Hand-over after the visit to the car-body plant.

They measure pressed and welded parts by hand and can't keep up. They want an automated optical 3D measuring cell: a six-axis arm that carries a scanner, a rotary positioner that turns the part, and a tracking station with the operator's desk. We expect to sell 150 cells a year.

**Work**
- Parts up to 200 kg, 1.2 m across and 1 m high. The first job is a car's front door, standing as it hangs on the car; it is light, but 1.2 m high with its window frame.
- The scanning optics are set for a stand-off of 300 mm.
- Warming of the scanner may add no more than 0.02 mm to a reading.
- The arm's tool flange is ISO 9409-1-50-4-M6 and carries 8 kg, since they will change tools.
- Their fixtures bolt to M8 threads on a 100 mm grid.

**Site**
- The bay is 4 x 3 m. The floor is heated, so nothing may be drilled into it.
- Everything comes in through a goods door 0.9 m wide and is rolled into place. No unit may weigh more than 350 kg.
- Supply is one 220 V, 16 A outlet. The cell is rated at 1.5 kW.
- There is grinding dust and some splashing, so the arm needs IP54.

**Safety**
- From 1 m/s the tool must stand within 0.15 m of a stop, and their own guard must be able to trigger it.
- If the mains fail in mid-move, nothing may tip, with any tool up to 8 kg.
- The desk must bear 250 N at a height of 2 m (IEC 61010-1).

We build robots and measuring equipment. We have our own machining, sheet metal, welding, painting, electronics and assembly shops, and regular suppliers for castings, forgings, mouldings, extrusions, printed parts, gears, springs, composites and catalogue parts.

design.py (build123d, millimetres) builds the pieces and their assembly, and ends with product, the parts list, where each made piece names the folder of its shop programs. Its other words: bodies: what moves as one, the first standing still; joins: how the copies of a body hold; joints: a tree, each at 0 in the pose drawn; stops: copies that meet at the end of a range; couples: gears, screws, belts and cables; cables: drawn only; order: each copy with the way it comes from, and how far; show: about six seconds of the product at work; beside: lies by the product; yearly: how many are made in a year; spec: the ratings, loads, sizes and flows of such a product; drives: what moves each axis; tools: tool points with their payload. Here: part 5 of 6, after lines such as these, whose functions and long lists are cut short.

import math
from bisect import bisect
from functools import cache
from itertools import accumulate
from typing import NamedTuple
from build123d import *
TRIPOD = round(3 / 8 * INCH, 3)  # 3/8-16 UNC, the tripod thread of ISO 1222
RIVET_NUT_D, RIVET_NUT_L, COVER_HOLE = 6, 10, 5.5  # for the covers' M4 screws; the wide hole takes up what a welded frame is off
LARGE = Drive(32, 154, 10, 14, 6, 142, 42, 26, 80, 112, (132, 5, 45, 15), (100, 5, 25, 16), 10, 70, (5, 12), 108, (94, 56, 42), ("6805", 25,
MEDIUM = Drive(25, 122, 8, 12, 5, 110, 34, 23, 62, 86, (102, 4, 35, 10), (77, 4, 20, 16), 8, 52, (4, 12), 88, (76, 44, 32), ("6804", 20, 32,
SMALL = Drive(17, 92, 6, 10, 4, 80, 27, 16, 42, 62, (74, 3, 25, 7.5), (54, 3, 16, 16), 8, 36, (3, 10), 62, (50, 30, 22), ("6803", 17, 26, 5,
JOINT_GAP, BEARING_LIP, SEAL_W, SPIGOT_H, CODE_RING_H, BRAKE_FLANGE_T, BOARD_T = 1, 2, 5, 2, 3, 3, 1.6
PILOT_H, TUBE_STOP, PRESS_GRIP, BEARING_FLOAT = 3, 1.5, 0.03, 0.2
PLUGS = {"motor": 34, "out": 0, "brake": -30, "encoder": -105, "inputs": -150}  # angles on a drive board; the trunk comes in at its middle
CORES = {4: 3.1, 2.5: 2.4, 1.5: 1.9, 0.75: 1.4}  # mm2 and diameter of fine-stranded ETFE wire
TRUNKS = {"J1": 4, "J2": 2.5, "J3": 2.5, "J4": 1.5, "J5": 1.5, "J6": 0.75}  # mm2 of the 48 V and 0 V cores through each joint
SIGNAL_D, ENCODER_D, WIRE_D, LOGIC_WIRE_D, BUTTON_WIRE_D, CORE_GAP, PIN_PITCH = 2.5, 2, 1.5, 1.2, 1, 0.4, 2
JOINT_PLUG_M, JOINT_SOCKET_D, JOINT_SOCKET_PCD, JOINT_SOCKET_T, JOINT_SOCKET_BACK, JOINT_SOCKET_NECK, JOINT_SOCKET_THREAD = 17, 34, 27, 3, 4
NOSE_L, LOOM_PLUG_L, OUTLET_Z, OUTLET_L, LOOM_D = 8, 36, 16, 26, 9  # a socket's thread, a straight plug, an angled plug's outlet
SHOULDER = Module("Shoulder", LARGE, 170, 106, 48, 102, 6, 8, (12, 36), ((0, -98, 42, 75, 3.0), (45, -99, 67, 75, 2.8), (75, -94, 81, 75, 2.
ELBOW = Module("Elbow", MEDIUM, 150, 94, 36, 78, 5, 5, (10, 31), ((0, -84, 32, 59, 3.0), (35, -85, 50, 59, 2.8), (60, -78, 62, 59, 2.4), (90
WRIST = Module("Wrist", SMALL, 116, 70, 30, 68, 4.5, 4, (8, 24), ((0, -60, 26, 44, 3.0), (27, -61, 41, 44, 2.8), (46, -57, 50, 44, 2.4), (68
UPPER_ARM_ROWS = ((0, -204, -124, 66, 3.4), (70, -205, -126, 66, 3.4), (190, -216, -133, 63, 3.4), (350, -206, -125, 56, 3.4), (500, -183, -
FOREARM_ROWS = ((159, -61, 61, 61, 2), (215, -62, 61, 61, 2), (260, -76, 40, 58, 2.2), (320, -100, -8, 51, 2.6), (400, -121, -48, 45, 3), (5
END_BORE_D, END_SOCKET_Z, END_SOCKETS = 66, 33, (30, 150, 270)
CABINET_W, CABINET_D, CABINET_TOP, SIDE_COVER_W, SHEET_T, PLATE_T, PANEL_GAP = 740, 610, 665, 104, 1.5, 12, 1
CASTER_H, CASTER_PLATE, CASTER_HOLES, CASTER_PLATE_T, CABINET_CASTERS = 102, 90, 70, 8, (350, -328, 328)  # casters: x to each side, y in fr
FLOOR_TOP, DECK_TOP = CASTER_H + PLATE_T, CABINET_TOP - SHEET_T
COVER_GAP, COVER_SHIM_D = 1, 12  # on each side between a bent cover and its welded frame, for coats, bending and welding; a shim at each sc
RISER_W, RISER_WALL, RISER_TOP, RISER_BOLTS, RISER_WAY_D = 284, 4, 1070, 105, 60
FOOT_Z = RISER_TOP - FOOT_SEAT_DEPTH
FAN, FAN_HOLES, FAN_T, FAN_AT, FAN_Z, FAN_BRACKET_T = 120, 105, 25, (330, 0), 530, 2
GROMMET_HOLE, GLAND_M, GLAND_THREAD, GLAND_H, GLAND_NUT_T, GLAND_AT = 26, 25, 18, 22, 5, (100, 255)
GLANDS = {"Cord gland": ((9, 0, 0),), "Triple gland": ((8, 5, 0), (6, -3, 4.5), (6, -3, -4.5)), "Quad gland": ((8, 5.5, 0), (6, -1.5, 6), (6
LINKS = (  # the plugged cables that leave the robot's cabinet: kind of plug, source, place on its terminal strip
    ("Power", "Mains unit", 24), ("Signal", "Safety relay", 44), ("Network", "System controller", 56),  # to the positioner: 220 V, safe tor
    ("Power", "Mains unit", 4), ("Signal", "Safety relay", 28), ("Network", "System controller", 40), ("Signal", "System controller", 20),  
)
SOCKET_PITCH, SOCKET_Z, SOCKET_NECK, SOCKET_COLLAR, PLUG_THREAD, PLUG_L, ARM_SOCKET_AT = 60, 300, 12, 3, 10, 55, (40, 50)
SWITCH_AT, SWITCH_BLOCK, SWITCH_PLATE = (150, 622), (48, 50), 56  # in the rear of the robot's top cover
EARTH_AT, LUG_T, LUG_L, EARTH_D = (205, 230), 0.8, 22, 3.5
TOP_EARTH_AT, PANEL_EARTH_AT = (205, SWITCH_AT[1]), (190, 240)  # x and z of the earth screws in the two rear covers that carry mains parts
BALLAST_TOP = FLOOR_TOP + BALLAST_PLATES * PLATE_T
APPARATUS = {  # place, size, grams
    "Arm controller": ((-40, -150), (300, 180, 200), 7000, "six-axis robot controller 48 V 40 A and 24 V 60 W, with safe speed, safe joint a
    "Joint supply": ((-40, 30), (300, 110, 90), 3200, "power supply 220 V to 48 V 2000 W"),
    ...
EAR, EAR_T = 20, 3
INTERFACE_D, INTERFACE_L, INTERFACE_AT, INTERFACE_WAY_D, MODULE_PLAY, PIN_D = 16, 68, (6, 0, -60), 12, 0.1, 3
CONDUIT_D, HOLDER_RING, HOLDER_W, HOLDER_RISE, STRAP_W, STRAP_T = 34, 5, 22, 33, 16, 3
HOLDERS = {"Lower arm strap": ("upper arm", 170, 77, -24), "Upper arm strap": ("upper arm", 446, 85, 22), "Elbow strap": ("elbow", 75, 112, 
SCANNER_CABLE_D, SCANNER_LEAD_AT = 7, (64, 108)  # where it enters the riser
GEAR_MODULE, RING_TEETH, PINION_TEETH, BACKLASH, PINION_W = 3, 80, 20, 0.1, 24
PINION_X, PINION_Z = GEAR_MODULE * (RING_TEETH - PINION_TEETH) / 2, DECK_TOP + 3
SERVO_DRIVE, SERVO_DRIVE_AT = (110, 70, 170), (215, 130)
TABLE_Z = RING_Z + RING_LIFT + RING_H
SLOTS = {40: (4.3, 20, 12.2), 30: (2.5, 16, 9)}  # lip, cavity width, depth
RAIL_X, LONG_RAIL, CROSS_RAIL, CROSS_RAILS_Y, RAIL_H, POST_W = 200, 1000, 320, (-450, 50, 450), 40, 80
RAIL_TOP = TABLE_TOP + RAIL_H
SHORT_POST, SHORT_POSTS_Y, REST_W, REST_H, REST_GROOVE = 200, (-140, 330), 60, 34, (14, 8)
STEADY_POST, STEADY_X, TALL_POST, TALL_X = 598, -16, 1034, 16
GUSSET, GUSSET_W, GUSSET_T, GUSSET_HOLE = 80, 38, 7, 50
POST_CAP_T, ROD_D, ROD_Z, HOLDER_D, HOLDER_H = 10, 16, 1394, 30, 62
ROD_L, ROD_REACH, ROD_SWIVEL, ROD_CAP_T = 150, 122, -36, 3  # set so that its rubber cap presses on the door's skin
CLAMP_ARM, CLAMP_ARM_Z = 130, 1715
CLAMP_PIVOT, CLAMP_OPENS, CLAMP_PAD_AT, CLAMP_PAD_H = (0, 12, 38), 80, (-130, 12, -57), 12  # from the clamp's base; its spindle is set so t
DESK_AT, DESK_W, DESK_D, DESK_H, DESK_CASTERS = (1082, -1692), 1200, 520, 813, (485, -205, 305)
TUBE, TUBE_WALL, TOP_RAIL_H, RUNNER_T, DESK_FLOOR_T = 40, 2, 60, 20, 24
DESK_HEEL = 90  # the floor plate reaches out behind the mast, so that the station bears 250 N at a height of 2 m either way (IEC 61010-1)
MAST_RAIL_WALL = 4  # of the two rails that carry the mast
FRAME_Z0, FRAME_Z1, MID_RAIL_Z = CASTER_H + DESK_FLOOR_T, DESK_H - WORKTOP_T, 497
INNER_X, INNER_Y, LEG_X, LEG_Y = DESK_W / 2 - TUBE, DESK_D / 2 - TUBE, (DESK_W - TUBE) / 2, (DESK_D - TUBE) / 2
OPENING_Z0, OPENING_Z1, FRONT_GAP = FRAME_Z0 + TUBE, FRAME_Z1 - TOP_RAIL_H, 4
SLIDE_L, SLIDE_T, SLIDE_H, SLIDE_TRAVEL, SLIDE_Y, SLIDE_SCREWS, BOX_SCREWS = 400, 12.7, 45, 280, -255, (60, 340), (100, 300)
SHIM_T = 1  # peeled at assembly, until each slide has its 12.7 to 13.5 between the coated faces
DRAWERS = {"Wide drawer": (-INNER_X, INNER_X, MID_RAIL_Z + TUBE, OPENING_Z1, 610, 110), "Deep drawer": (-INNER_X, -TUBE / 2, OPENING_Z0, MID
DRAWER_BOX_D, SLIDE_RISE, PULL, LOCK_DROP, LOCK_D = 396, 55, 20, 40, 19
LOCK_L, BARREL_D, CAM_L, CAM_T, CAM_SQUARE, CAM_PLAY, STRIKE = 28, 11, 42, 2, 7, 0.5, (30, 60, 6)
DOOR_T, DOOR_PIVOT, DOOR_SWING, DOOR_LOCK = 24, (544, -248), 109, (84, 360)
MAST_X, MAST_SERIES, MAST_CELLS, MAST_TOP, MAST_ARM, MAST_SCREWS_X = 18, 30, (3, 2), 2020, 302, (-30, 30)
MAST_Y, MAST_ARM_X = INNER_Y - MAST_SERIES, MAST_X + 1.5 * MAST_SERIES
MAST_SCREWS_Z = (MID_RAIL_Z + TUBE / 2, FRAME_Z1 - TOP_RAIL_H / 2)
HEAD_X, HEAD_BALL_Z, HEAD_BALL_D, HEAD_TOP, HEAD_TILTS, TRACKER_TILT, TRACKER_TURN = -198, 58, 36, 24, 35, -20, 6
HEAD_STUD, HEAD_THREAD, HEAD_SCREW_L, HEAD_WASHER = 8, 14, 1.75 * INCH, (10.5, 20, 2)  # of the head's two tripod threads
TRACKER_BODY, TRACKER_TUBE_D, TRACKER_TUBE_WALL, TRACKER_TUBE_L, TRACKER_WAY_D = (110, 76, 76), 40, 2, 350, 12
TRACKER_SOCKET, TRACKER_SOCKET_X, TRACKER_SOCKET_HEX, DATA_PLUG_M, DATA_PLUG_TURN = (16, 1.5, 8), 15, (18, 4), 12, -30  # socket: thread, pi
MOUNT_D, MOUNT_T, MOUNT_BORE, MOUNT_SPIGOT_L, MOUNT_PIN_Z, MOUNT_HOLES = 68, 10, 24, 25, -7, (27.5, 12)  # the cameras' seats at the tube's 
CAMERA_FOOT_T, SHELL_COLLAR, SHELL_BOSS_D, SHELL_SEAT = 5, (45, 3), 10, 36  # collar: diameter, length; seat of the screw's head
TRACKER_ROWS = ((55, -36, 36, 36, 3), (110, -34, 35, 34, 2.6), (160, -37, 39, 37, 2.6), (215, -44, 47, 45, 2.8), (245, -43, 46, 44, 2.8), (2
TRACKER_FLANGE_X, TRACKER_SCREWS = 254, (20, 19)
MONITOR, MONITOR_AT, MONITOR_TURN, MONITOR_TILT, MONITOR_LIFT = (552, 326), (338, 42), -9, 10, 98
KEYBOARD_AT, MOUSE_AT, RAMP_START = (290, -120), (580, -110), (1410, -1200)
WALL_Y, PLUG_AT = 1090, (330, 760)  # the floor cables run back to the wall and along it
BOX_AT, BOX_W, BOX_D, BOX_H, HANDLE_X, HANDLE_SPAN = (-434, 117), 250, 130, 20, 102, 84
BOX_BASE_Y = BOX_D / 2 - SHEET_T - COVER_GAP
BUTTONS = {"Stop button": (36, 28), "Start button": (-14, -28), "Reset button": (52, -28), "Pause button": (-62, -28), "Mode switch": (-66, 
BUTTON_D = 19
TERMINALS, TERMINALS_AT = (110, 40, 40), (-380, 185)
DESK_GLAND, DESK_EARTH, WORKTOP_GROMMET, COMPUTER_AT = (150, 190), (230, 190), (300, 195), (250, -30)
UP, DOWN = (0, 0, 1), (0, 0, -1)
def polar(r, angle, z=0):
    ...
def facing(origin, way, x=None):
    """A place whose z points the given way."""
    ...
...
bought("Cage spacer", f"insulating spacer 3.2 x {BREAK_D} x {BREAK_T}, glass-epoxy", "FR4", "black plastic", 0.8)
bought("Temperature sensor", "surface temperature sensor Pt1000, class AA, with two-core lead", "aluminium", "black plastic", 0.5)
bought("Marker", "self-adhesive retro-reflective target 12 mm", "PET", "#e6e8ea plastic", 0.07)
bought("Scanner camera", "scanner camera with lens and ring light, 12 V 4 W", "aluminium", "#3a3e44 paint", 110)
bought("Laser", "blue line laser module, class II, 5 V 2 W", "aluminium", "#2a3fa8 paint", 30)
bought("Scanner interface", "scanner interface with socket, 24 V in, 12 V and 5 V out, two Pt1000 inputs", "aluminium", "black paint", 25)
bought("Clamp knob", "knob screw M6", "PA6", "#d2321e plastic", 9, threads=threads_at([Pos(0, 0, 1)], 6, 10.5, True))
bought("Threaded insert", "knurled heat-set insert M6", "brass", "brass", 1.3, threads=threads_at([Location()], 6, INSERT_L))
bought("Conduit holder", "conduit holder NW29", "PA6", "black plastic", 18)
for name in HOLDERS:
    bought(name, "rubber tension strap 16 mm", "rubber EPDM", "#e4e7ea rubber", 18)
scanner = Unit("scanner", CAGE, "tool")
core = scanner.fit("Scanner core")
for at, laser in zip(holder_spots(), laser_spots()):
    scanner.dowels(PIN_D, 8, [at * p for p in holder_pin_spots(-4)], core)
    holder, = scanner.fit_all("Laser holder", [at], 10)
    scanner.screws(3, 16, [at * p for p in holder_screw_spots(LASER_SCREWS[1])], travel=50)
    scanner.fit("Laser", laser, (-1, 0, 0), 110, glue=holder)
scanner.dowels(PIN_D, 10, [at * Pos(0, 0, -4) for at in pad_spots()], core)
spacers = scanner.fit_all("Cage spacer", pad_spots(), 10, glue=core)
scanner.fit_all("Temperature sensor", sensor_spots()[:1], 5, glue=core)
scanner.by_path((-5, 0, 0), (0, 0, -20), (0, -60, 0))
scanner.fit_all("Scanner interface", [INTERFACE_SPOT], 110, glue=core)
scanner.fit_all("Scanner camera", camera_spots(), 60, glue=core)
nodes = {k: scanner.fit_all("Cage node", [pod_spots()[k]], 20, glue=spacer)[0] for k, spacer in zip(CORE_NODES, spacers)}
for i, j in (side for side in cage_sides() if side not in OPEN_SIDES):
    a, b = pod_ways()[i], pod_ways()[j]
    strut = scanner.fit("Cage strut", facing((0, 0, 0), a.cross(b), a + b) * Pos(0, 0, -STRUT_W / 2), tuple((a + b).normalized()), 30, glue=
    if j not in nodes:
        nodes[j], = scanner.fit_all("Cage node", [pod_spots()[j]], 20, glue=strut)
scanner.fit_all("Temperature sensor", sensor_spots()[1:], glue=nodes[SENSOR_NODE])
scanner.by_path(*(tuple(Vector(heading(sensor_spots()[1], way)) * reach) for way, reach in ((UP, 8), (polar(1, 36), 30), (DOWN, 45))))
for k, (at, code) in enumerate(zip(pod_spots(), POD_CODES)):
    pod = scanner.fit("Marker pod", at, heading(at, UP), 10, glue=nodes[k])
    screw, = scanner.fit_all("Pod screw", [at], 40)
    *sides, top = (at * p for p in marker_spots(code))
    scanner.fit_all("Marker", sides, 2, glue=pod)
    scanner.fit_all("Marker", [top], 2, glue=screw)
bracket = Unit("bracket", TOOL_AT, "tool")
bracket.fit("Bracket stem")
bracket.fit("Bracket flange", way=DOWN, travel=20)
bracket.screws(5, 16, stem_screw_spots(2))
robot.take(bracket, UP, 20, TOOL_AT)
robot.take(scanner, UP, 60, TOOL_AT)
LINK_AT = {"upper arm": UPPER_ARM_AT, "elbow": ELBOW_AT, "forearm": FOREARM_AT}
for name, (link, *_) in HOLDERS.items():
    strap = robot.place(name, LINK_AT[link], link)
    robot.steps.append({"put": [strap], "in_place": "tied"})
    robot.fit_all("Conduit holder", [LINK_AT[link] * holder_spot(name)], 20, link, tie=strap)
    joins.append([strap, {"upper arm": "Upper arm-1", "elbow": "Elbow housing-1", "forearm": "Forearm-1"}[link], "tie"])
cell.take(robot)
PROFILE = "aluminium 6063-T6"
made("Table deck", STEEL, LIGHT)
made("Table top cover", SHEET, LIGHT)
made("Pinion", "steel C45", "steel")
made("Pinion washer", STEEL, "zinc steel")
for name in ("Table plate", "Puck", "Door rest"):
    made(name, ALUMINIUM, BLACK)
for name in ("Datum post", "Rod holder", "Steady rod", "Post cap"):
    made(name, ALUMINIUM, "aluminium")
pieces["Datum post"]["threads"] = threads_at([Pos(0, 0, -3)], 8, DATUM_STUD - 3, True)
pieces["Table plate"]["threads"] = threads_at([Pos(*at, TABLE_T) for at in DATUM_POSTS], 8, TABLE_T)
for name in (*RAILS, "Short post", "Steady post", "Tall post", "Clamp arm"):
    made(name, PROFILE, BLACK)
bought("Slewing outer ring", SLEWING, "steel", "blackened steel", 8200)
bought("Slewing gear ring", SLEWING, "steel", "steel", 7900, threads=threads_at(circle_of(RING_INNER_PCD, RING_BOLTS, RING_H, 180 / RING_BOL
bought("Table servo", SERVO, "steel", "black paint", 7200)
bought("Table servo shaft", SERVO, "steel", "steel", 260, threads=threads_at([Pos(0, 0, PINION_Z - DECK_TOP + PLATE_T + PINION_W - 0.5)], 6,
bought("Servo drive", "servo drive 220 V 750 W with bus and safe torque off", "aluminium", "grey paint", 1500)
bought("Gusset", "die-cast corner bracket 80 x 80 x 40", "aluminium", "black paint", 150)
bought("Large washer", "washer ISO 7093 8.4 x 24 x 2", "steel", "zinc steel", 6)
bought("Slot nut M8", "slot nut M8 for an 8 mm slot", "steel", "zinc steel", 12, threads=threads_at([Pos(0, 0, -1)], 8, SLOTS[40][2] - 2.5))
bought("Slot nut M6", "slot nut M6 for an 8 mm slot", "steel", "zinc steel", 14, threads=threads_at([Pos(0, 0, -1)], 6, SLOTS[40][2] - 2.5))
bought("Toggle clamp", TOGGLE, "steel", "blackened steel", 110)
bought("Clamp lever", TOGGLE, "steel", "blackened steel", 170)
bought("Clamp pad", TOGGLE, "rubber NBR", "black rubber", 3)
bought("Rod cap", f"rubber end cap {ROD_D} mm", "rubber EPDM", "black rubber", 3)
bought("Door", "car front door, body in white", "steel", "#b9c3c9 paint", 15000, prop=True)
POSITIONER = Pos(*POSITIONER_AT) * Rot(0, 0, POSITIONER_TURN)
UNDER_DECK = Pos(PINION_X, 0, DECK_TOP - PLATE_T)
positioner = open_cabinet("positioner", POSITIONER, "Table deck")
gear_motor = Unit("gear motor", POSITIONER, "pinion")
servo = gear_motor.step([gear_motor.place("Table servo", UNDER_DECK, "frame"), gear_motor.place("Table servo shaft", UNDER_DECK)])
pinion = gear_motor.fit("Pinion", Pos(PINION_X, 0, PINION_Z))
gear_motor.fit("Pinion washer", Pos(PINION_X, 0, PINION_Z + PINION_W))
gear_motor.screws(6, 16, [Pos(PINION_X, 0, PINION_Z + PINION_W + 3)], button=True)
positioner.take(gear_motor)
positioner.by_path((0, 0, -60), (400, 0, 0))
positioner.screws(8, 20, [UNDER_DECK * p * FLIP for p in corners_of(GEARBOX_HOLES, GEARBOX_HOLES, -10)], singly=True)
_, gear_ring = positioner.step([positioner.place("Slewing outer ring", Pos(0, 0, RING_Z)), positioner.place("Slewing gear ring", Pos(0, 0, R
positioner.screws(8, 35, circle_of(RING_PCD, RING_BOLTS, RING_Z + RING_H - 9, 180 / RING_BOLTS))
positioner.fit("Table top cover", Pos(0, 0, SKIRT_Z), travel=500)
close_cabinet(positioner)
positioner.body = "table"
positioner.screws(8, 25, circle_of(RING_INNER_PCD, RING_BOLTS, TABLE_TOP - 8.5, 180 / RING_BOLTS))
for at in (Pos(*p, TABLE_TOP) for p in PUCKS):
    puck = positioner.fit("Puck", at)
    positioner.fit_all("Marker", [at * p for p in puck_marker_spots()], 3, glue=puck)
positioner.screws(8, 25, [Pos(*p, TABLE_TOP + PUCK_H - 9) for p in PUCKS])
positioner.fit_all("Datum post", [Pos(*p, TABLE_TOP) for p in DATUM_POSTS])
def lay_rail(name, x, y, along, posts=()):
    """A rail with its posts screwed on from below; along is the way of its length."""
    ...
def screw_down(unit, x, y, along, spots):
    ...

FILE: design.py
for name, x, y, post, at in (("Steady rail", 0, CROSS_RAILS_Y[0], "Steady post", STEADY_X), ("Middle rail", 0, CROSS_RAILS_Y[1], "Tall post", TALL_X)):
    screw_down(lay_rail(name, x, y, (1, 0, 0), [(post, (at, y))]), x, y, (1, 0, 0), CROSS_RAIL_SCREWS)
    for turn in (0, 180):
        corner = Pos(at, y - 20, RAIL_TOP) * Rot(0, 0, turn) * Pos(POST_W / 2, 0, 0)
        spots = [corner * p for p in gusset_screw_spots()]
        positioner.fit("Slot nut M8", spots[0] * Pos(0, 0, -GUSSET_T), heading(spots[0], (1, 0, 0)), 130)
        positioner.fit("Slot nut M8", spots[1] * Pos(0, 0, -GUSSET_T), UP, 1050)
        positioner.fit("Gusset", corner, heading(corner, (1, 0, 1)), 40)
        positioner.screws(8, 18, spots, travel=60)
screw_down(lay_rail("End rail", 0, CROSS_RAILS_Y[2], (1, 0, 0)), 0, CROSS_RAILS_Y[2], (1, 0, 0), CROSS_RAIL_SCREWS)
screw_down(lay_rail("Door rail", -RAIL_X, 0, (0, 1, 0), [("Short post", (-RAIL_X, y)) for y in SHORT_POSTS_Y]), -RAIL_X, 0, (0, 1, 0), LONG_RAIL_SCREWS)
screw_down(lay_rail("Back rail", RAIL_X, 0, (0, 1, 0)), RAIL_X, 0, (0, 1, 0), LONG_RAIL_SCREWS)
REST_AT = [Pos(-RAIL_X, y, RAIL_TOP + SHORT_POST) for y in SHORT_POSTS_Y]
rests = positioner.fit_all("Door rest", REST_AT)
positioner.screws(8, 30, [at * Pos(*p, 14) for at in REST_AT for p in POST_CORES], travel=55)
steady = Unit("steady", POSITIONER * Pos(STEADY_X, CROSS_RAILS_Y[0], RAIL_TOP + STEADY_POST), "table")
steady.fit("Post cap")
steady.fit("Rod holder", Pos(0, 0, POST_CAP_T) * Rot(0, 0, ROD_SWIVEL))
steady.screws(8, 20, [FLIP])
ROD_TIP = Rot(0, 0, ROD_SWIVEL) * facing((-ROD_REACH, 0, POST_CAP_T + ROD_RISE - 0.25), (-1, 0, 0))
rod = steady.fit("Steady rod", ROD_TIP * Pos(0, 0, -ROD_L), heading(ROD_TIP, DOWN), 180)
steady.fit("Rod cap", ROD_TIP, heading(ROD_TIP, UP), 20, press=rod)
steady.screws(8, 25, [Pos(0, 0, POST_CAP_T + ROD_RISE + ROD_D / 2 - 0.25 + 25)])
positioner.take(steady)
positioner.screws(8, 25, [Pos(STEADY_X + u, CROSS_RAILS_Y[0] + v, RAIL_TOP + STEADY_POST + POST_CAP_T) for u, v in POST_CORES], travel=80)
ARM_ROOT = Pos(TALL_X - POST_W / 2, CROSS_RAILS_Y[1] - 20, CLAMP_ARM_Z)
# A gusset under the arm keys it, and takes the clamp's 190 N m with about 2 kN in its screws.
BRACE = ARM_ROOT * Pos(0, 0, -20) * Rot(0, 180, 0)
brace_spots = [BRACE * p for p in gusset_screw_spots()]
positioner.fit("Slot nut M8", brace_spots[1] * Pos(0, 0, -GUSSET_T), UP, 170)
positioner.fit("Clamp arm", ARM_ROOT * facing((0, 0, 0), (-1, 0, 0), (0, 1, 0)), (-1, 0, 0), 20)
positioner.fit_all("Large washer", [ARM_ROOT * facing((POST_W, 0, 0), (1, 0, 0))])
positioner.screws(8, 100, [ARM_ROOT * facing((POST_W + 2, 0, 0), (1, 0, 0))])
positioner.fit("Slot nut M8", brace_spots[0] * Pos(0, 0, -GUSSET_T), (-1, 0, 0), 130)
positioner.fit("Gusset", BRACE, (-1, 0, -1), 40)
positioner.screws(8, 18, brace_spots, travel=60)
CLAMP_AT = ARM_ROOT * Pos(-60, 0, 20)
for x in (21, -21):
    positioner.fit("Slot nut M6", CLAMP_AT * Pos(x, 0, 0), (-1, 0, 0), 120)
positioner.fit("Door", rests=rests)
positioner.by_path((0, 0, 10), (-300, 0, 0))
clamp, lever, _ = positioner.step([positioner.place("Toggle clamp", CLAMP_AT), *(positioner.place(name, CLAMP_AT, "door clamp") for name in ("Clamp lever", "Clamp pad"))], UP, 50)
positioner.screws(6, 14, [CLAMP_AT * Pos(x, 0, 4) for x in (-21, 21)])
cell.take(positioner)
hinge("table", "frame", "table", POSITIONER * Pos(0, 0, TABLE_Z))
hinge("door clamp", "table", "door clamp", POSITIONER * CLAMP_AT * CLAMP_AXIS, range=[0, CLAMP_OPENS], holds_by=[clamp, lever])
hinge("pinion", "frame", "pinion", POSITIONER * Pos(PINION_X, 0, PINION_Z))
couples.append({"follows": "pinion", "drive": "table", "ratio": RING_TEETH / PINION_TEETH, "between": [pinion, gear_ring]})
drives.append({"joint": "table", "by": servo, "rated": 250, "peak": 500, "speed": 50, "brake": True})


# Tracking station
MEMBERS = {"Top rail": (TOP_RAIL_H, 2 * INNER_X), "Rear top rail": (TOP_RAIL_H, 2 * INNER_X, 0, True), "Top cross rail": (TOP_RAIL_H, 2 * INNER_Y), "Front bottom rail": (TUBE, 2 * INNER_X, 1, False, True), "Front middle rail": (TUBE, 2 * INNER_X, -1),
           "Rear bottom rail": (TUBE, 2 * INNER_X), "Rear middle rail": (TUBE, 2 * INNER_X, 0, True), "Bottom cross rail": (TUBE, 2 * INNER_Y), "Mullion": (TUBE, MID_RAIL_Z - OPENING_Z0)}
LEGS = {"Front left leg": (-1, False), "Front right leg": (1, False), "Rear left leg": (1, True), "Rear right leg": (-1, True)}
for name in (*MEMBERS, *LEGS, "Desk floor", "Runner", "Door stop"):
    made(name, STEEL, BLACK)
for name in ("Worktop", "Box base", "Box lid"):
    made(name, SHEET, BLACK)
for name in ("Desk side panel", "Desk rear panel"):
    made(name, SHEET, "#3b4046 paint")
for name in ("Desk door", *(f"{drawer} {part}" for drawer in DRAWERS for part in ("box", "front"))):
    made(name, SHEET, LIGHT)
for name in ("Mast", "Mast arm"):
    made(name, PROFILE, BLACK)
made("Tracker body", ALUMINIUM, BLACK)
made("Camera mount", ALUMINIUM, "aluminium")
for name in ("Tracker shell A", "Tracker shell B"):
    made(name, "PC-ABS", "#4d565f plastic")
made("Tracker end", "PA12", "#30363c plastic")
SLIDE, HEAD, DISPLAY, RAMP = f"ball-bearing drawer slide {SLIDE_L} mm", "ball head 20 kg with 3/8-16 UNC threads", "monitor 24 inch with stand, 220 V 20 W", "cable ramp 900 mm with lid"
panel_thread = lambda depth: threads_at([Location()], BUTTON_D, depth, True)
bought("Slide track", SLIDE, "steel", "zinc steel", 260)
bought("Slide bar", SLIDE, "steel", "zinc steel", 240, threads=threads_at(slide_thread_spots(SLIDE_T), 4, 3))
bought("Slide shim", "self-adhesive laminated shim 4.5 x 18 x 1, peeled in steps of 0.1", "PET", "black plastic", 0.3)
bought("Button terminals", "terminal strip 24 V, 16 ways, on a rail", "PA6", "grey plastic", 140)
LOCK, HANDLE = "quarter-turn cam lock M19 x 1", "pull handle with quarter-turn cam lock M19 x 1"

bought("Cam lock", LOCK, "zinc", "chrome", 35, threads=panel_thread(LOCK_L))
bought("Door handle", HANDLE, "zinc", "#9aa1a8 paint", 90, threads=panel_thread(LOCK_L))
for name, what in (("Lock barrel", LOCK), ("Door barrel", HANDLE)):
    bought(name, what, "zinc", "chrome", 20, threads=threads_at([Pos(0, 0, CAM_Z - CAM_T + 0.1) * FLIP], 4, 8))
bought("Lock cam", f"straight cam {CAM_L} mm for a {CAM_SQUARE} mm square", "steel", "zinc steel", 12)
bought("Rivet nut", "flush rivet nut M4", "steel", "zinc steel", 1.2, threads=threads_at([Location()], 4, RIVET_NUT_L))
bought("Ring nut", "panel nut M19 x 1", "brass", "nickel", 3, threads=threads_at([Pos(0, 0, 3)], BUTTON_D, 3))
bought("Pivot screw", "shoulder screw 6 x 3.7, M4", "steel", "blackened steel", 3, threads=threads_at([Pos(0, 0, -3.7)], 4, 5.3, True))
bought("Pivot washer", "nylon washer 6.2 x 12", "PA6", "white plastic", 0.2)
bought("Mast slot nut", "slot nut M6 for a 30-series slot", "steel", "zinc steel", 7, threads=threads_at([Pos(0, 0, -1)], 6, SLOTS[30][2] - 2.5))
bought("Profile cap", "end cap with ribbed pegs for a 30 x 60 profile", "PA6", "black plastic", 6)
bought("Ball head", HEAD, "aluminium", "black paint", 340, threads=threads_at([FLIP], TRIPOD, HEAD_THREAD) + threads_at(HEAD_KNOBS, 8, 8))
bought("Head ball", HEAD, "aluminium", "black paint", 180, threads=threads_at([Pos(0, 0, HEAD_STUD)], TRIPOD, HEAD_STUD, True))
bought("Head screw", "socket head cap screw 3/8-16 UNC x 1 3/4", "steel", "blackened steel", 32, threads=threads_at([Location()], TRIPOD, HEAD_SCREW_L, True))
pieces["Head washer"] = {"bought": "ISO7089 M10", "finish": "blackened steel"}
bought("Head knob", HEAD, "aluminium", "#1f8fd6 paint", 25, threads=threads_at([Location()], 8, 8, True))
bought("Tracker tube", "carbon fibre tube 40 x 2, cut and drilled", "carbon fibre", "black plastic", 130)
CAMERA_PLUG_AT = MOUNT_AT * Pos(0, 0, MOUNT_T - PILOT_H) * FLIP
nose_thread = lambda at: threads_at([at * Pos(0, 0, NOSE_L)], DATA_PLUG_M, NOSE_L, True, 1)
bought("Tracker socket", "keyed Ethernet panel socket M12 x 1, with M16 x 1.5 stem", "brass", "nickel", 22,
       threads=threads_at([Location()], TRACKER_SOCKET[0], TRACKER_SOCKET[2], True, TRACKER_SOCKET[1]) + nose_thread(Pos(0, 0, TRACKER_SOCKET_HEX[1])))
for kind in ("Angled", "Straight"):
    bought(f"{kind} data plug", f"keyed {kind.lower()} Ethernet plug M12 x 1", "PA6", "black plastic", 12, threads=plug_thread(DATA_PLUG_M))
bought("Tracker camera", "tracking camera with lens, infrared ring light, heat sink, fan and M12 socket, power over Ethernet 48 V 12 W", "aluminium", "black paint", 380,
       threads=threads_at(tracker_screw_spots(TRACKER_FLANGE_X), 3, 7) + nose_thread(CAMERA_PLUG_AT))
bought("Monitor", DISPLAY, "ABS", "black plastic", 4200)
bought("Screen", DISPLAY, "glass", "#eef1f3 plastic", 350)
bought("Keyboard", "USB keyboard 5 V", "ABS", "black plastic", 500)
bought("Mouse", "USB mouse 5 V", "ABS", "black plastic", 90)
bought("Computer", "workstation computer 220 V 300 W", "steel", "black paint", 8000)
bought("Bow handle", "angled bow handle 84 mm, M4", "stainless steel 304", "chrome", 55, threads=threads_at([Pos(0, side * HANDLE_SPAN / 2, 0) * FLIP for side in (-1, 1)], 4, 9))
bought("Cable ramp", RAMP, "rubber", "black rubber", 2600)
bought("Ramp lid", RAMP, "PVC", "#e3c628 plastic", 420)
bought("Desk grommet", f"push-in cable grommet for a {GROMMET_HOLE} mm hole, short", "rubber EPDM", "black rubber", 3)
BUTTON_LOOKS = {"Stop button": ("two-channel emergency stop switch", "#d8322e plastic", (28, 27)), "Start button": ("push button", "#2fae9a plastic", (16, 14)), "Reset button": ("push button", "stainless steel", (16, 8)),
                "Pause button": ("push button", "stainless steel", (16, 8)), "Mode switch": ("selector switch", "black plastic", (16, 10, True)), "Key switch": ("key switch", "black plastic", (16, 10, True))}
for name, (what, finish, _) in BUTTON_LOOKS.items():
    bought(name, f"{what} 24 V 3 A, M19 x 1", "PA6", finish, 22, threads=panel_thread(30))

DESK = Pos(*DESK_AT)
station = Unit("station", DESK)
lengthwise = lambda y, z: facing((-INNER_X, y, z), (1, 0, 0), (0, 1, 0))
crosswise = lambda x, z, hand=-1: facing((x, -INNER_Y, z), (0, 1, 0), (hand, 0, 0))
desk_floor = station.fit("Desk floor", Pos(0, 0, CASTER_H))
legs, rails, runners, nuts = {}, {}, {}, []


def with_nuts(piece, at, spots, **how):
    """A piece of the welded frame, which gets its rivet nuts after painting."""
    copy = station.fit(piece, at, **how)
    nuts.append(([at * p for p in spots], copy))
    return copy


for name, (hand, rear) in LEGS.items():
    x, y = (-hand, 1) if rear else (hand, -1)
    legs[x, y] = with_nuts(name, Pos(x * LEG_X, y * LEG_Y, FRAME_Z0) * Rot(0, 0, 180 * rear), leg_nut_spots(hand, rear), weld=desk_floor)
mullions, top_rails = [], []
for y, side, top in ((-1, "Front", "Top rail"), (1, "Rear", "Rear top rail")):
    pair = [legs[-1, y], legs[1, y]]
    bottom = with_nuts(f"{side} bottom rail", lengthwise(y * LEG_Y, FRAME_Z0 + TUBE / 2), pivot_nut_spots(1) * (y < 0), way=(0, y, 0), weld=pair + [desk_floor])
    mullions.append(station.fit("Mullion", Pos(0, y * LEG_Y, OPENING_Z0), weld=bottom))
    rails[y] = with_nuts(f"{side} middle rail", lengthwise(y * LEG_Y, MID_RAIL_Z + TUBE / 2), pivot_nut_spots(-1) * (y < 0), way=(0, y, 0), weld=pair + mullions[-1:])
    top_rails.append(station.fit(top, lengthwise(y * LEG_Y, FRAME_Z1 - TOP_RAIL_H / 2), (0, y, 0), weld=pair))
for x in (-1, 1):
    pair = [legs[x, -1], legs[x, 1]]
    station.fit("Bottom cross rail", crosswise(x * LEG_X, FRAME_Z0 + TUBE / 2), (x, 0, 0), weld=pair + [desk_floor])
    top_rails.append(station.fit("Top cross rail", crosswise(x * LEG_X, FRAME_Z1 - TOP_RAIL_H / 2), (x, 0, 0), weld=pair))
for (x0, x1, _, z1, z, _), rail in zip(DRAWERS.values(), (top_rails[0], rails[-1])):
    station.fit("Door stop", facing(((x0 + x1) / 2, DOOR_T - DESK_D / 2, z1), (0, 1, 0), DOWN), DOWN, 20, weld=rail)
    for x, hand in ((x0, 1), (x1, -1)):
        runners[x, z] = with_nuts("Runner", crosswise(x - hand * RUNNER_T / 2, z, hand), runner_nut_spots(), way=(hand, 0, 0), weld=[legs[-hand, -1], legs[-hand, 1]] if abs(x) > TUBE else mullions)
door_stop = station.fit("Door stop", facing((TUBE / 2, DOOR_T - DESK_D / 2, DOOR_LOCK[1]), (0, 1, 0), (1, 0, 0)), (1, 0, 0), weld=mullions[0])
worktop = station.fit("Worktop", Pos(0, 0, DESK_H) * FLIP, weld=top_rails)
box_base = with_nuts("Box base", Pos(*BOX_AT, DESK_H), box_screw_spots(BOX_BASE_Y), weld=worktop)
for spots, into in nuts:
    station.fit_all("Rivet nut", spots, RIVET_NUT_L + 2, crimp=into)
fit_casters(station, DESK_CASTERS, DESK_FLOOR_T, travel=80, out=[(0, -600, 0)])
fit_cable_entry(station, "Quad gland", DESK_GLAND, DESK_EARTH, DESK_FLOOR_T)
station.fit("Button terminals", Pos(*TERMINALS_AT, FRAME_Z0))
station.by_path((0, 0, 50), (0, -600, 0))
station.screws(5, 10, [Pos(*TERMINALS_AT, FRAME_Z0) * p for p in ear_spots(TERMINALS[0], EAR_T)], button=True, travel=65, out=[(0, -600, 0)])
station.fit_all("Desk grommet", [Pos(*WORKTOP_GROMMET, DESK_H)], 10, press=worktop)
for side in (Location(), Rot(0, 0, 180)):
    out = Vector(heading(side, (1, 0, 0)))
    for at in (side * p * Pos(0, 0, -SHEET_T - COVER_GAP) for p in side_panel_screw_spots()):
        station.fit_all("Cover shim", [at], 20, glue=legs[round(out.X), math.copysign(1, at.position.Y)])
    station.fit("Desk side panel", side, tuple(out), 30)
    for pair in (side_panel_screw_spots()[:2], side_panel_screw_spots()[2:]):
        station.screws(4, 8, [side * p for p in pair], button=True, out=[tuple(out * -120), (0, -600, 0)])
station.fit("Computer", Pos(*COMPUTER_AT, FRAME_Z0), rests=desk_floor)
station.by_path((0, 0, 50), (0, -450, 0))

mast = Unit("mast", DESK)
mast.fit("Mast", Pos(MAST_X, MAST_Y, MID_RAIL_Z))
for z in MAST_SCREWS_Z[::-1]:
    mast.step([mast.place("Mast slot nut", facing((MAST_X + x, INNER_Y, z), (0, 1, 0), UP)) for x in MAST_SCREWS_X], DOWN, z - MID_RAIL_Z + 20)
ARM_AT = facing((MAST_ARM_X, MAST_Y, MAST_TOP + MAST_SERIES / 2), (-1, 0, 0), (0, -1, 0))
mast_arm = mast.fit("Mast arm", ARM_AT)
mast.fit_all("Profile cap", [ARM_AT * FLIP, ARM_AT * Pos(0, 0, MAST_ARM)], 10, press=mast_arm)
mast.screws(8, 35, [Pos(MAST_X + u, MAST_Y + v, MAST_TOP + MAST_SERIES / 2 + 5) for u, v in mast_cores()], travel=50)
HEAD_AT = Pos(HEAD_X, MAST_Y, MAST_TOP + MAST_SERIES)
head, ball, *_ = mast.step([mast.place("Ball head", HEAD_AT), mast.place("Head ball", HEAD_AT * HEAD_PLATFORM, "tracker"), *(mast.place("Head knob", HEAD_AT * p) for p in HEAD_KNOBS)])
HEAD_RANGE = {"tilt": [-20, 20], "lean": [TRACKER_TILT - HEAD_TILTS, TRACKER_TILT + HEAD_TILTS], "turn": [-180, 180]}  # sideways, the mast's arm limits it
joints.append({"name": "ball head", "type": "ball", "on": "frame", "moves": "tracker", "at": spot(DESK * HEAD_AT, z=HEAD_BALL_Z), "axis": list(UP), "range": HEAD_RANGE, "holds_by": [head, ball]})
for name, z in (("Head washer", 0), ("Head screw", HEAD_WASHER[2])):
    mast.fit_all(name, [HEAD_AT * FLIP * Pos(0, 0, MAST_SERIES + z)], HEAD_SCREW_L + 3)
TRACKER = DESK * HEAD_AT * HEAD_PLATFORM * Pos(0, 0, TRACKER_BODY[2] / 2)
tracker = Unit("tracker", TRACKER, "tracker")
tracker_body = tracker.fit("Tracker body")
spine = tracker.fit("Tracker tube", way=(1, 0, 0), travel=260, glue=tracker_body)
SOCKET_SPOTS = tracker_socket_spots(-TRACKER_BODY[1] / 2)
tracker.fit_all("Tracker socket", SOCKET_SPOTS, 12)  # each with its patch lead, which is drawn out of the tube's end by its slack and plugged to the camera
# Only tube and mounts are bonded: end cap, shells and camera come off by their screws.
for name, side in TRACKER_SIDES.items():
    out, seat = heading(side, (1, 0, 0)), side * MOUNT_AT
    mount = tracker.fit("Camera mount", seat, out, 40, glue=spine)
    tracker.dowels(PIN_D, 8, [seat * mount_pin_spot() * Pos(0, 0, -8)], mount)
    tracker.dowels(PIN_D, 10, [seat * mount_hole_spots(MOUNT_T / 2)[-1]], mount)
    camera = Unit(f"{name} camera", TRACKER * side, "tracker")
    camera.fit("Tracker camera")
    camera.fit_all("Straight data plug", [CAMERA_PLUG_AT], 12)
    tracker.take(camera, out, 50)
    tracker.screws(3, 12, [seat * p for p in mount_hole_spots(MOUNT_T + CAMERA_FOOT_T)[:-1]], travel=80)
    for half, hand in (("A", 1), ("B", -1)):
        tracker.fit(f"Tracker shell {half}", side)
        tracker.by_path(spot(side, x=SHELL_COLLAR[1] + 1), spot(side, z=50 * hand))
        tracker.screws(3, 8, [side * shell_screw_spot(hand)], travel=15)
    tracker.fit("Tracker end", side, out, 20)
    tracker.screws(3, 16, [side * p for p in tracker_screw_spots(TRACKER_ROWS[-1][0] + 1)], travel=25)
mast.take(tracker, UP, 15, TRACKER)
DATA_PLUG_SPOTS = [TRACKER * at * Pos(0, 0, TRACKER_SOCKET_HEX[1]) * Rot(0, 0, DATA_PLUG_TURN) for at in SOCKET_SPOTS]
mast.fit_all("Angled data plug", [DESK.inverse() * at for at in DATA_PLUG_SPOTS], 15, "tracker")
station.take(mast, UP, 330)
station.screws(6, 12, [facing((MAST_X + x, INNER_Y + MAST_RAIL_WALL, z), (0, 1, 0)) for x in MAST_SCREWS_X for z in MAST_SCREWS_Z], travel=60)


def panel_fitting(unit, piece, at):
    unit.fit_all(piece, [at], 35)
    unit.fit("Ring nut", at * Pos(0, 0, -SHEET_T - 3), heading(at, DOWN), 35)


def fit_lock(unit, case, barrel, at, cam_angle):
    """A lock in a front; gives the barrel's body, and its place on the desk."""
    name, turned_at = f"{unit.name} lock", at * Rot(0, 0, cam_angle)
    pair = unit.step([unit.place(case, at), unit.place(barrel, turned_at, name)], heading(at, UP), 40)
    unit.fit("Ring nut", at * Pos(0, 0, -SHEET_T - 3), heading(at, DOWN), 40)
    hinge(name, unit.body, name, unit.frame * at, range=[0, 90], holds_by=pair)
    stops.extend({"joint": name, "at": end, "between": pair} for end in (0, 90))
    return name, DESK.inverse() * unit.frame * turned_at


def fit_cam(lock, at):
    way_out = (-200 * (abs(at.position.X) < TUBE), 0, 0), (0, 600, 0)
    station.fit("Lock cam", at, body=lock)
    station.by_path((0, 12, 0), *filter(any, way_out))
    station.screws(4, 6, [at * Pos(0, 0, CAM_Z - CAM_T) * FLIP], lock, button=True, out=list(filter(any, way_out)))


for name, (x0, x1, z0, z1, z, deep) in reversed(DRAWERS.items()):
    body, slides = name.lower(), [Pos(x0 + SHIM_T, SLIDE_Y, z), Pos(x1 - SHIM_T, SLIDE_Y, z) * Rot(0, 180, 0)]
    for x, at in zip((x0, x1), slides):
        station.fit_all("Slide shim", [at * facing((-SHIM_T, y, 0), (1, 0, 0)) for y in SLIDE_SCREWS], 20, glue=runners[x, z])
        track, bar = station.step([station.place("Slide track", at), station.place("Slide bar", at, body)], (0, -1, 0), SLIDE_L + 10)
        station.screws(4, 8, [at * facing((1.5, y, 0), (1, 0, 0)) for y in SLIDE_SCREWS], button=True, travel=20)
    drawer = Unit(body, DESK * Pos((x0 + x1) / 2, 0, 0), body)
    box = drawer.fit(f"{name} box", Pos(0, BOX_FRONT_Y + DRAWER_BOX_D / 2, z - SLIDE_RISE))
    drawer.fit(f"{name} front", Pos(0, -DESK_D / 2, z0 + FRONT_GAP), (0, -1, 0), weld=box)  # spot welds
    lock, lock_at = fit_lock(drawer, "Cam lock", "Lock barrel", facing((0, -DESK_D / 2, z1 - FRONT_GAP - LOCK_DROP), (0, -1, 0), (1, 0, 0)), 90)
    station.take(drawer, (0, -1, 0), SLIDE_L + 10)
    fit_cam(lock, lock_at)
    for at in slides:
        station.screws(4, 6, [at * p for p in slide_thread_spots(SLIDE_T + SHEET_T)], body, button=True, travel=20, out=[(0, 0, deep - 30), (0, 600, 0)])
    joints.append({"name": body, "type": "slide", "on": "frame", "moves": body, "at": spot(DESK * slides[0]), "axis": [0, -1, 0], "range": [0, SLIDE_TRAVEL], "after": {lock: 90}})
    stops += [{"joint": body, "at": at, "between": [bar, track]} for at in (0, SLIDE_TRAVEL)]

door = Unit("desk door", DESK, "desk door")
leaf = door.fit("Desk door", DESK_DOOR_AT)
lock, lock_at = fit_lock(door, "Door handle", "Door barrel", facing((DOOR_LOCK[0], -DESK_D / 2, DOOR_LOCK[1]), (0, -1, 0), (1, 0, 0)), 180)
station.fit("Pivot washer", Pos(*DOOR_PIVOT, OPENING_Z0), (0, -1, 0))
station.take(door, (0, -1, 0), 60)
station.fit_all("Pivot screw", door_pivot_spots(SHEET_T + 0.2), 12)
fit_cam(lock, lock_at)
hinge("desk door", "frame", "desk door", DESK * Pos(*DOOR_PIVOT, OPENING_Z0), range=[0, DOOR_SWING], after={lock: 90})
stops += [{"joint": "desk door", "at": 0, "between": [leaf, door_stop]}, {"joint": "desk door", "at": DOOR_SWING, "between": [leaf, legs[1, -1]]}]

REAR = facing((0, DESK_D / 2, 0), (0, 1, 0), (-1, 0, 0))
station.fit("Desk rear panel", REAR, (0, 1, 0), DESK_HEEL + 10)
station.screws(4, 8, [REAR * p for p in rear_panel_spots(SHEET_T)], button=True)

BOX = DESK * Pos(*BOX_AT, DESK_H)
box = Unit("button box", BOX)
box.fit("Box lid", Pos(0, 0, BOX_H) * FLIP)
for name, at in BUTTONS.items():
    panel_fitting(box, name, Pos(*at, BOX_H))
box.fit_all("Bow handle", [Rot(0, 0, turn) * Pos(HANDLE_X, 0, BOX_H) for turn in (0, 180)])
box.screws(4, 8, [p * FLIP for p in handle_screw_spots(BOX_H - SHEET_T)], button=True)
station.fit_all("Cover shim", [Pos(*BOX_AT, DESK_H) * p for p in box_screw_spots(BOX_BASE_Y)], 20, glue=box_base)
station.take(box)
station.screws(4, 8, [Pos(*BOX_AT, DESK_H) * p for p in box_screw_spots(BOX_D / 2)], button=True)
MONITOR_PLACE = Pos(*MONITOR_AT, DESK_H) * Rot(0, 0, MONITOR_TURN)
monitor, _ = station.step([station.place(name, MONITOR_PLACE) for name in ("Monitor", "Screen")])
joins.append([monitor, worktop, "rests"])

station.fit("Keyboard", Pos(*KEYBOARD_AT, DESK_H), rests=worktop)
station.fit("Mouse", Pos(*MOUSE_AT, DESK_H) * Rot(0, 0, 90), rests=worktop)
cell.take(station)
RAMP_AT = Pos(*RAMP_START)
ramp = cell.step([cell.place(name, RAMP_AT) for name in ("Cable ramp", "Ramp lid")], (0, -1, 0), 2)
cell.fit("Mains plug", Pos(*PLUG_AT))


# Electrics
# Rail          source                                              load
# 220 V 16 A    Mains plug, Main switch with breaker, Mains unit    Joint supply 2000 W, Logic supply 240 W, Servo drive 750 W, Computer and Monitor 320 W
# 48 V 42 A     Joint supply, through the two contactors            Arm controller's power side (40 A), then the trunk to the six Drive boards' bridges and brakes
# 24 V 10 A     Logic supply, never switched by a stop              Arm controller's logic (2.5 A, with 0.5 A for the trunk), System controller, Safety relay, fans, buttons, scanner
# 12 V 0.5 A    each Drive board's converter, from 24 V or 48 V     its gate drivers, and 3.3 V for its logic and read head
# J2 and J3 lift the payload at full speed with 1450 W, brakes included; the Arm controller plans every move within its 40 A.
# Each Drive board has a three-phase bridge for its motor (23, 15 and 7 A at the peak), a switch for its 48 V brake and an input for its read head.
# The trunk (48 V, 24 V, 0 V and the bus pair) comes in at a board's middle plug (10-way), and goes on from its outer one (8-way), the 48 V behind a time-lag fuse:
# Arm controller 40 A, 4 mm2; boards of J2 and J1 25 A, 2.5 mm2; of J3 and J4 15 A, 1.5 mm2; of J5 and J6 5 A, 0.75 mm2, which end at the Tool socket.
# The 24 V core has 0.5 mm2 and a 2 A fuse in the Arm controller, and ends at J6's board. That board also reads the teach buttons; the input is spare on the others.
# The bus pair is terminated in the Arm controller, and at its far end by the wrist's two boards together.
# The Servo drive takes its set points from the System controller over the bus cable, and reports the table's angle back; it feeds the table's
# motor and brake and reads its encoder. The Computer feeds the tracker's cameras over Ethernet. The Scanner interface feeds cameras and lasers, and reads both Temperature sensors.
# Start, Pause, Mode and Key have inputs of the System controller. Both channels of the Stop button, and Reset, reach the Safety relay, which has
# spare inputs for the site's guard and further stops. Its instant contacts tell the Arm controller, and each drive then gives what the weight asks
# and a braking torque on top, within its peak: J2 280 + 150 of 433 N m and J3 125 + 75 of 204, stretched out with 8 kg. The tool's safe speed is
# 1 m/s, from which the arm stands after 0.2 s and 0.1 m. After 0.5 s the delayed contacts open the 48 V contactors and the Servo drive's safe torque off,
# and the brakes fall. Controller and encoders stay on the 24 V, and go on counting.
# If the mains fail, the brakes may fall at speed, with 404 N m at J2; the ballast keeps the feet down then, by 252 N m with the scanner and by
# 207 N m with the whole payload. The Arm controller stores each joint's count of turns within the Logic supply's hold-up time; the tracker measures the joints' zeros.
POWER, SIGNAL, EARTH = "#e2711d rubber", "#70757c rubber", "#9ac31c rubber"
POLES = {1: "red rubber", -1: "black rubber", 0: SIGNAL, 24: "blue rubber"}


def harness(cores, *legs):
    """Loose cores side by side, whose crimped contacts are clicked into their keyed plugs once they are threaded; a pole that shares two
    contacts is drawn as one core, simplified. legs: (body, frame, corners), and the turn that lays the cores' places across the run;
    or a leg for each pole, where the cores part."""
    for pole, d, x, y in cores:
        shifted = lambda body, frame, run, turn=Rot(90, 90, 0): (body, frame * Pos(spot(turn, x, y)), run)
        cable(d, *(leg[pole] if isinstance(leg, dict) else shifted(*leg) for leg in legs), finish=POLES.get(pole, POWER), radius=3 * d)


def rim_r(m, d):
    """How far from the boards' middle a core passes their rim."""
    return m.drive.case_d / 2 + 2.3 + d / 2


def to_plug(m, k, name, d, start):
    """From a point beside the boards' rim, up and over into a plug. The arch is the slack by which a hand pulls it."""
    x, y, z = spot(board_frame(m, k), *plug_at(m.drive, name, BOARD_T))
    level = y + m.drive.wiring[3] + (3 * d if name in ("in", "out", "motor") else 2)
    return [start, (start[0], level, start[2]), (x, level, z), (x, y, z)]


def beside_rim(m, d, turn, z):
    return spot(board_frame(m, 0), *polar(rim_r(m, d), turn, z))


def from_leg(m, name, d, start):
    """From the back of the leg's drive to a plug of the second board."""
    x, y, z = spot(roll_frame(m), *start)
    return [(x, y, z), *to_plug(m, 1, name, d, (math.sqrt(rim_r(m, d) ** 2 - z * z), y, z))]


def through_leg(m, frame, body, k, name, d):
    """From a plug into the tube of the leg's drive."""
    x = min(rim_r(m, d), m.leg + m.drive.back_z - 3 * d)
    aside = math.degrees(math.acos(x / rim_r(m, d)))
    return body, frame, [*to_plug(m, k, name, d, beside_rim(m, d, -aside, -4))[::-1], (x, 0, 0), (m.leg + m.drive.stator_z, 0, 0)]


def through_barrel(m, frame, body, k, name, d):
    """From a plug, under the first board, into the tube of the barrel's drive."""
    tube = [spot(pitch_frame(m), z=z) for z in (m.drive.back_z - 3.7 * d, m.drive.stator_z)]
    return body, frame, [*to_plug(m, k, name, d, beside_rim(m, d, -10, -m.board_gap[0]))[::-1], *tube]


def backward(leg):
    return (*leg[:2], leg[2][::-1], *leg[3:])


def middle_of(rows):
    return [(x, (y0 + y1) / 2, 0) for x, y0, y1, _, _ in rows]


for m, frame, body, onward in ((SHOULDER, SHOULDER_AT, "shoulder", "J2"), (ELBOW, ELBOW_AT, "elbow", "J4"), (WRIST, WRIST_AT, "wrist", "J6")):
    s, d = m.drive, CORES[m.drive.wiring[1]]
    phases = [(phase, d, *tuple(polar((s.lead_d - d) / 2, 120 * k))[:2]) for k, phase in enumerate("UVW")]
    for name, cores, z, turn in (("motor", phases, s.stator_z, PLUGS["motor"]), ("brake", [(0, WIRE_D, 0, 0)], s.rear_z - BRAKE_FLANGE_T, PLUGS["brake"]), ("encoder", [(0, ENCODER_D, 0, 0)], s.plate_z, -18)):
        d, back = cores[0][1], [spot(pitch_frame(m), *lead_at(s, name, v)) for v in (z, s.back_z if name == "encoder" else s.head_z)]
        harness(cores, (body, frame, back + to_plug(m, 0, name, d, beside_rim(m, d, turn, -m.board_gap[0] if name == "encoder" else -5)), Rot(90, 0, 0)))
        harness(cores, (body, frame, from_leg(m, name, d, lead_at(s, name, z))))
    d = CORES[TRUNKS[onward]]
    start = beside_rim(m, d, 12, 0)
    harness(trunk_cores(onward), (body, frame, to_plug(m, 0, "out", d, start)[:0:-1] + to_plug(m, 1, "in", d, start)[1:]))


def terminal(name, along):
    """A point on an apparatus's terminal strip."""
    (x, y), (_, _, high), _, _ = APPARATUS[name]
    return x + along, y, BALLAST_TOP + high


def rise(point, z):
    return [point, (*point[:2], z)]


ORIGIN = Location()
ARM_PLUG_TOP = spot(ARM_SOCKET, z=PLUG_L)
harness(trunk_cores("J1"), through_leg(SHOULDER, SHOULDER_AT, "shoulder", 0, "in", CORES[TRUNKS["J1"]]), ("frame", ORIGIN, [(0, 0, FOOT_Z), (0, 0, 475), *rise(ARM_PLUG_TOP, 475)[::-1]], Rot(0, 0, 90)))
for axis, m, frame, body, link, way_out, k, name in (("J2", SHOULDER, SHOULDER_AT, "shoulder", "upper arm", through_barrel, 1, "out"), ("J3", ELBOW, ELBOW_AT, "elbow", "upper arm", through_barrel, 0, "in"),
                                                     ("J4", ELBOW, ELBOW_AT, "elbow", "forearm", through_leg, 1, "out"), ("J5", WRIST, WRIST_AT, "wrist", "forearm", through_barrel, 0, "in")):
    own, back = LINK_AT[link].inverse() * OUTPUTS[axis], m.drive.link_z + PILOT_H + JOINT_SOCKET_BACK
    harness(trunk_cores(axis), way_out(m, frame, body, k, name, CORES[TRUNKS[axis]]), (link, LINK_AT[link], [spot(own, z=z) for z in (m.drive.output_z, back)]))
outlet = lambda link, axis, s: (link, loom_plug_spot(axis, s), [(OUTLET_L + x, 0, OUTLET_Z) for x in (0, 60)])
cable(LOOM_D, outlet("upper arm", "J2", LARGE), ("upper arm", UPPER_ARM_AT, middle_of(UPPER_ARM_ROWS[2:4])), backward(outlet("upper arm", "J3", MEDIUM)))
cable(LOOM_D, ("forearm", loom_plug_spot("J4", MEDIUM), [(0, 0, LOOM_PLUG_L + z) for z in (0, 26)]), ("forearm", FOREARM_AT, middle_of(FOREARM_ROWS[3:6])), backward(outlet("forearm", "J5", SMALL)))
# Half a coil of slack in the wrist end takes up J6's twist
for side, turn, at in zip((-1, 1, 0), END_SOCKETS, socket_spots(SMALL.body_d / 2)):
    z, (body, frame, run) = at.position.Z + (3 if side else 1), through_leg(WRIST, WRIST_AT, "wrist", 1, "inputs" if side else "out", WIRE_D)
    coil = [polar(18, turn + a, z) for a in (-200, -150, -100, -50)] + [polar(24, turn, z - 1)]
    slack = ("tool", END_AT, [(0, 0, SMALL.output_z), (0, 0, z)], ORIGIN), ("tool", END_AT, coil, Rot(0, 0, turn + 90) * Rot(90, 0, 0))
    if side:  # a button lies between its own input and the plug's 0 V pin
        pins = {pole: (body, frame * board_frame(WRIST, 1) * Pos(-0.6, PIN_PITCH * pin), [plug_at(SMALL, "inputs", BOARD_T + v) for v in (0, SMALL.wiring[3])]) for pole, pin in ((1, (side - 1) / 2), (-1, 1))}
        tags = {pole: ("tool", END_AT * at, [(pole * PIN_PITCH, 0, v) for v in (-13, -8)]) for pole in (1, -1)}
        harness(button_cores(side), pins, (body, frame, run[2:]), *slack, tags)
    else:
        harness(trunk_cores("J6", False), (body, frame, run), *slack, ("tool", END_AT, [spot(at, z=-8)], slack[1][3]))

# In the robot's cabinet: diameter, from, to, height of the arch
for d, start, end, z in ((8, ("Mains unit", -40), ("Joint supply", 135), 330), (6, ("Mains unit", -24), ("Logic supply", -40), 310), (10, ("Joint supply", 105), ("Safety relay", -40), 350),
                         (10, ("Safety relay", -22), ("Arm controller", 130), 440), (5, ("Logic supply", -20), ("Safety relay", -4), 300), (5, ("Logic supply", -4), ("System controller", 70), 345),
                         (5, ("Logic supply", 8), ("Arm controller", 70), 425), (5, ("Safety relay", 4), ("Arm controller", 100), 400),
                         (6, ("System controller", -60), ("Arm controller", -120), 420), (5, ("System controller", -30), ("Safety relay", 12), 370)):
    cable(d, ("frame", ORIGIN, rise(terminal(*start), z) + rise(terminal(*end), z)[::-1]), finish=POWER if d > 6 else SIGNAL)
for side, along in ((1, 40), (-1, 20)):
    for pole in (-1, 1):
        fan = (side * (FAN_AT[0] - FAN_BRACKET_T - FAN_T / 2) + 2 * pole, 0, FAN_Z - FAN / 2)
        cable(WIRE_D, ("frame", ORIGIN, rise(terminal("Logic supply", along + 2 * pole), 435 + pole) + rise(fan, 435 + pole)[::-1]), finish=POLES[pole])

# The three frames, and the covers of the main switch and the sockets, each have an earth wire on a screw of their own.
# The other covers carry no apparatus, and are earthed by their screws, whose seats are masked from the paint.
DRIVE_TOP, COMPUTER_BACK = Vector(*SERVO_DRIVE_AT, FLOOR_TOP + SERVO_DRIVE[2]), COMPUTER_AT[1] + 165
for frame, (x, y), floor, run in ((ORIGIN, EARTH_AT, FLOOR_TOP, rise(terminal("Mains unit", -10), 286)), (POSITIONER, EARTH_AT, FLOOR_TOP, rise(tuple(DRIVE_TOP), 320)),
                                  (DESK, DESK_EARTH, FRAME_Z0, [(DESK_EARTH[0] - LUG_L - 18, COMPUTER_BACK, 165)])):
    cable(EARTH_D, ("frame", frame, [*run, (x - LUG_L - 18, y, run[-1][2]), (x - LUG_L - 18, y, floor + 3), (x - LUG_L, y, floor + 3)]), finish=EARTH)
for at, along, z in ((TOP_EARTH_AT, 12, 490), (PANEL_EARTH_AT, -17, 274)):
    barrel = [spot(cover_lug_spot(at), *p) for p in ((-LUG_L - 20, 0, 35), (-LUG_L - 20, 0, 3), (-LUG_L, 0, 3))]
    cable(EARTH_D, ("frame", ORIGIN, [*rise(terminal("Mains unit", along), z), (*barrel[0][:2], z), *barrel]), finish=EARTH)


def through_gland(at, lead, z):
    """From a height down through a gland to the floor."""
    d, x, y = lead
    return [(at[0] + x, at[1] + y, z), (at[0] + x, at[1] + y, d / 2)]


def from_plug(k, d):
    """The k-th link: down from its plug, back to the wall, and along it to behind the positioner."""
    x, y, z = spot(sockets.frame * link_spots()[k], z=SOCKET_COLLAR + PLUG_L)
    return [(x, y, z), (x, y + 60, z), *((u, v, d / 2) for u, v in ((x, y + 60), (170 - 12 * k, WALL_Y + 10 * k), (1560 + 12 * k, WALL_Y + 10 * k), (1460 + 22 * k, 480)))]


# The mains cord goes to the main switch, and from there to the Mains unit
cord, = GLANDS["Cord gland"]
switch_terminal = lambda x: (SWITCH_AT[0] + x, CABINET_D / 2 - 36, SWITCH_AT[1] - SWITCH_BLOCK[0] / 2)
cable(cord[0], ("frame", ORIGIN, [*rise(switch_terminal(-10), 550), *through_gland(GLAND_AT, cord, 480), (PLUG_AT[0], 480, cord[0] / 2), (PLUG_AT[0], PLUG_AT[1] - 80, 15), (*PLUG_AT, 15)]))
cable(cord[0], ("frame", ORIGIN, rise(switch_terminal(10), 470) + rise(terminal("Mains unit", 42), 470)[::-1]), finish=POWER)

# The links: from their sources to the sockets, and from the plugs over the floor to the Servo drive and to the desk
strip = lambda along: (TERMINALS_AT[0] + along, TERMINALS_AT[1], FRAME_Z0 + TERMINALS[2])
for k, ((kind, *source), lead) in enumerate(zip(LINKS, GLANDS["Triple gland"] + GLANDS["Quad gland"])):
    d, z, (x, y, _) = lead[0], 360 + 10 * k, spot(sockets.frame * link_spots()[k], z=-SOCKET_NECK)
    cable(d, ("frame", ORIGIN, [*rise(terminal(*source), z), (x, y - 40, z), (x, y - 40, SOCKET_Z), (x, y, SOCKET_Z)]), finish=POWER if kind == "Power" else SIGNAL)
    if k < len(GLANDS["Triple gland"]):
        z = 350 + 10 * k
        cable(d, ("frame", ORIGIN, from_plug(k, d)), ("frame", POSITIONER, [*through_gland(GLAND_AT, lead, z)[::-1], *rise(tuple(DRIVE_TOP + (42 - 13 * k, 0, 0)), z)[::-1]]), radius=40)
    else:
        lane, z = RAMP_START[0] + 12 * (k - 4.5), 160 + 10 * k
        top, bottom = through_gland(DESK_GLAND, lead, z)
        onward = rise(strip(68 - 6 * k), z)[::-1] if kind == "Signal" else [(top[0], COMPUTER_BACK, z)]
        cable(d, ("frame", ORIGIN, [*from_plug(k, d), (lane + 110, 60, d / 2), (lane, -160, d / 2), (lane, -270, 9.5), (lane, RAMP_START[1] - 30, 9.5), (lane - 10, RAMP_START[1] - 130, d / 2)]),
              ("frame", DESK, [bottom, top, *onward]), radius=40)
for d, along, z, finish in ((8, -38, 440, POWER), (5, -18, 455, SIGNAL)):
    socket = spot(UNDER_DECK, d - 6.5 + along / 2 + 14, 58, -247 + (z - 447))
    cable(d, ("frame", POSITIONER, [*rise(tuple(DRIVE_TOP + (along, 0, 0)), socket[2]), (socket[0], 130, socket[2]), socket]), finish=finish)

# At the desk; each button has a lead of its own to the terminals, the Stop button's with four cores
for k, (name, (x, y)) in enumerate(sorted(BUTTONS.items(), key=lambda button: button[1])):
    foot, z = (BOX_AT[0] + x, BOX_AT[1] + y, DESK_H + BOX_H - 30), 690 + 7 * k
    cable(5 if name == "Stop button" else 3, ("frame", DESK, rise(strip(10 * k - 42), z) + rise(foot, z)[::-1]), finish=SIGNAL)
monitor_socket = lambda x: [spot(MONITOR_PLACE * SCREEN_AT, x, 70, z) for z in (-80, -42)]
for k, (d, on_top) in enumerate(((6, monitor_socket(-90)), (5, monitor_socket(-60)), (3, [(190, 120, DESK_H + 1.5), (190, -10, DESK_H + 1.5), (190, -30, DESK_H + 7), (190, KEYBOARD_AT[1] + 66, DESK_H + 7)]),
                                 (3, [(480, 170, DESK_H + 1.5), (MOUSE_AT[0], 60, DESK_H + 1.5), (MOUSE_AT[0], -20, DESK_H + 8), (MOUSE_AT[0], MOUSE_AT[1] + 55, DESK_H + 8)]))):
    x, y, _ = Vector(*WORKTOP_GROMMET) + polar(5, 180 + 90 * k)
    cable(d, ("frame", DESK, [(x, COMPUTER_BACK, 170 + 25 * k), (x, y, 170 + 25 * k), (x, y, DESK_H + 30), *on_top]))
for side, socket, plug in zip((-1, 1), SOCKET_SPOTS, DATA_PLUG_SPOTS):
    x, y = MAST_X - 1.5 * MAST_SERIES + 4.6, MAST_Y - MAST_SERIES / 2 + 2.2 * side
    cable(4, ("frame", DESK, [(100 + 6 * side, COMPUTER_BACK, 250), (100 + 6 * side, y, 250), (x, y, 420), (x, y, 1860), (x - 30, y - 2 * side, 1920), (-104, 140 + 2 * side, 2005), (-120, 138 + 2 * side, 2095)]),
          ("tracker", plug, [(OUTLET_L + run, 0, OUTLET_Z) for run in (26 - 14 * side, 0)]), radius=22)
    cable(4, ("tracker", TRACKER, [spot(socket, z=-TRACKER_SOCKET[2]), (side * TRACKER_SOCKET_X, 0, 0), (side * spot(CAMERA_PLUG_AT, z=LOOM_PLUG_L)[0], 0, 0)]))


# The scanner's cable: up the riser to the grommet that grips it, then in a loop that hangs free behind the riser and gives J1 its 400 mm,
# into the conduit, whose lower end hangs free from the first strap, along the arm's outside, and through a coupler to the scanner
def on_holder(name):
    link = HOLDERS[name][0]
    return link, LINK_AT[link] * holder_spot(name), [(x, 0, HOLDER_RISE) for x in (-14, 14)]


CONDUIT_START, LOOP_Y, LOOP_Z = [(152, 82, -66), (92, 40, -98)], RISER_W / 2 + 35, RISER_TOP - 230
cable(SCANNER_CABLE_D, ("frame", ORIGIN, [*rise(terminal("System controller", 0), 455), (0, 16, 545), (0, 16, 760), (*SCANNER_LEAD_AT, 900), (*SCANNER_LEAD_AT, RISER_TOP + 45),
                                          (120, LOOP_Y, RISER_TOP + 45), (120, LOOP_Y, LOOP_Z), (25, LOOP_Y, LOOP_Z), (20, LOOP_Y, RISER_TOP + 45)]),
      ("shoulder", SHOULDER_AT, [(178, 86, 36), (170, 88, -30), CONDUIT_START[0]]), radius=40)
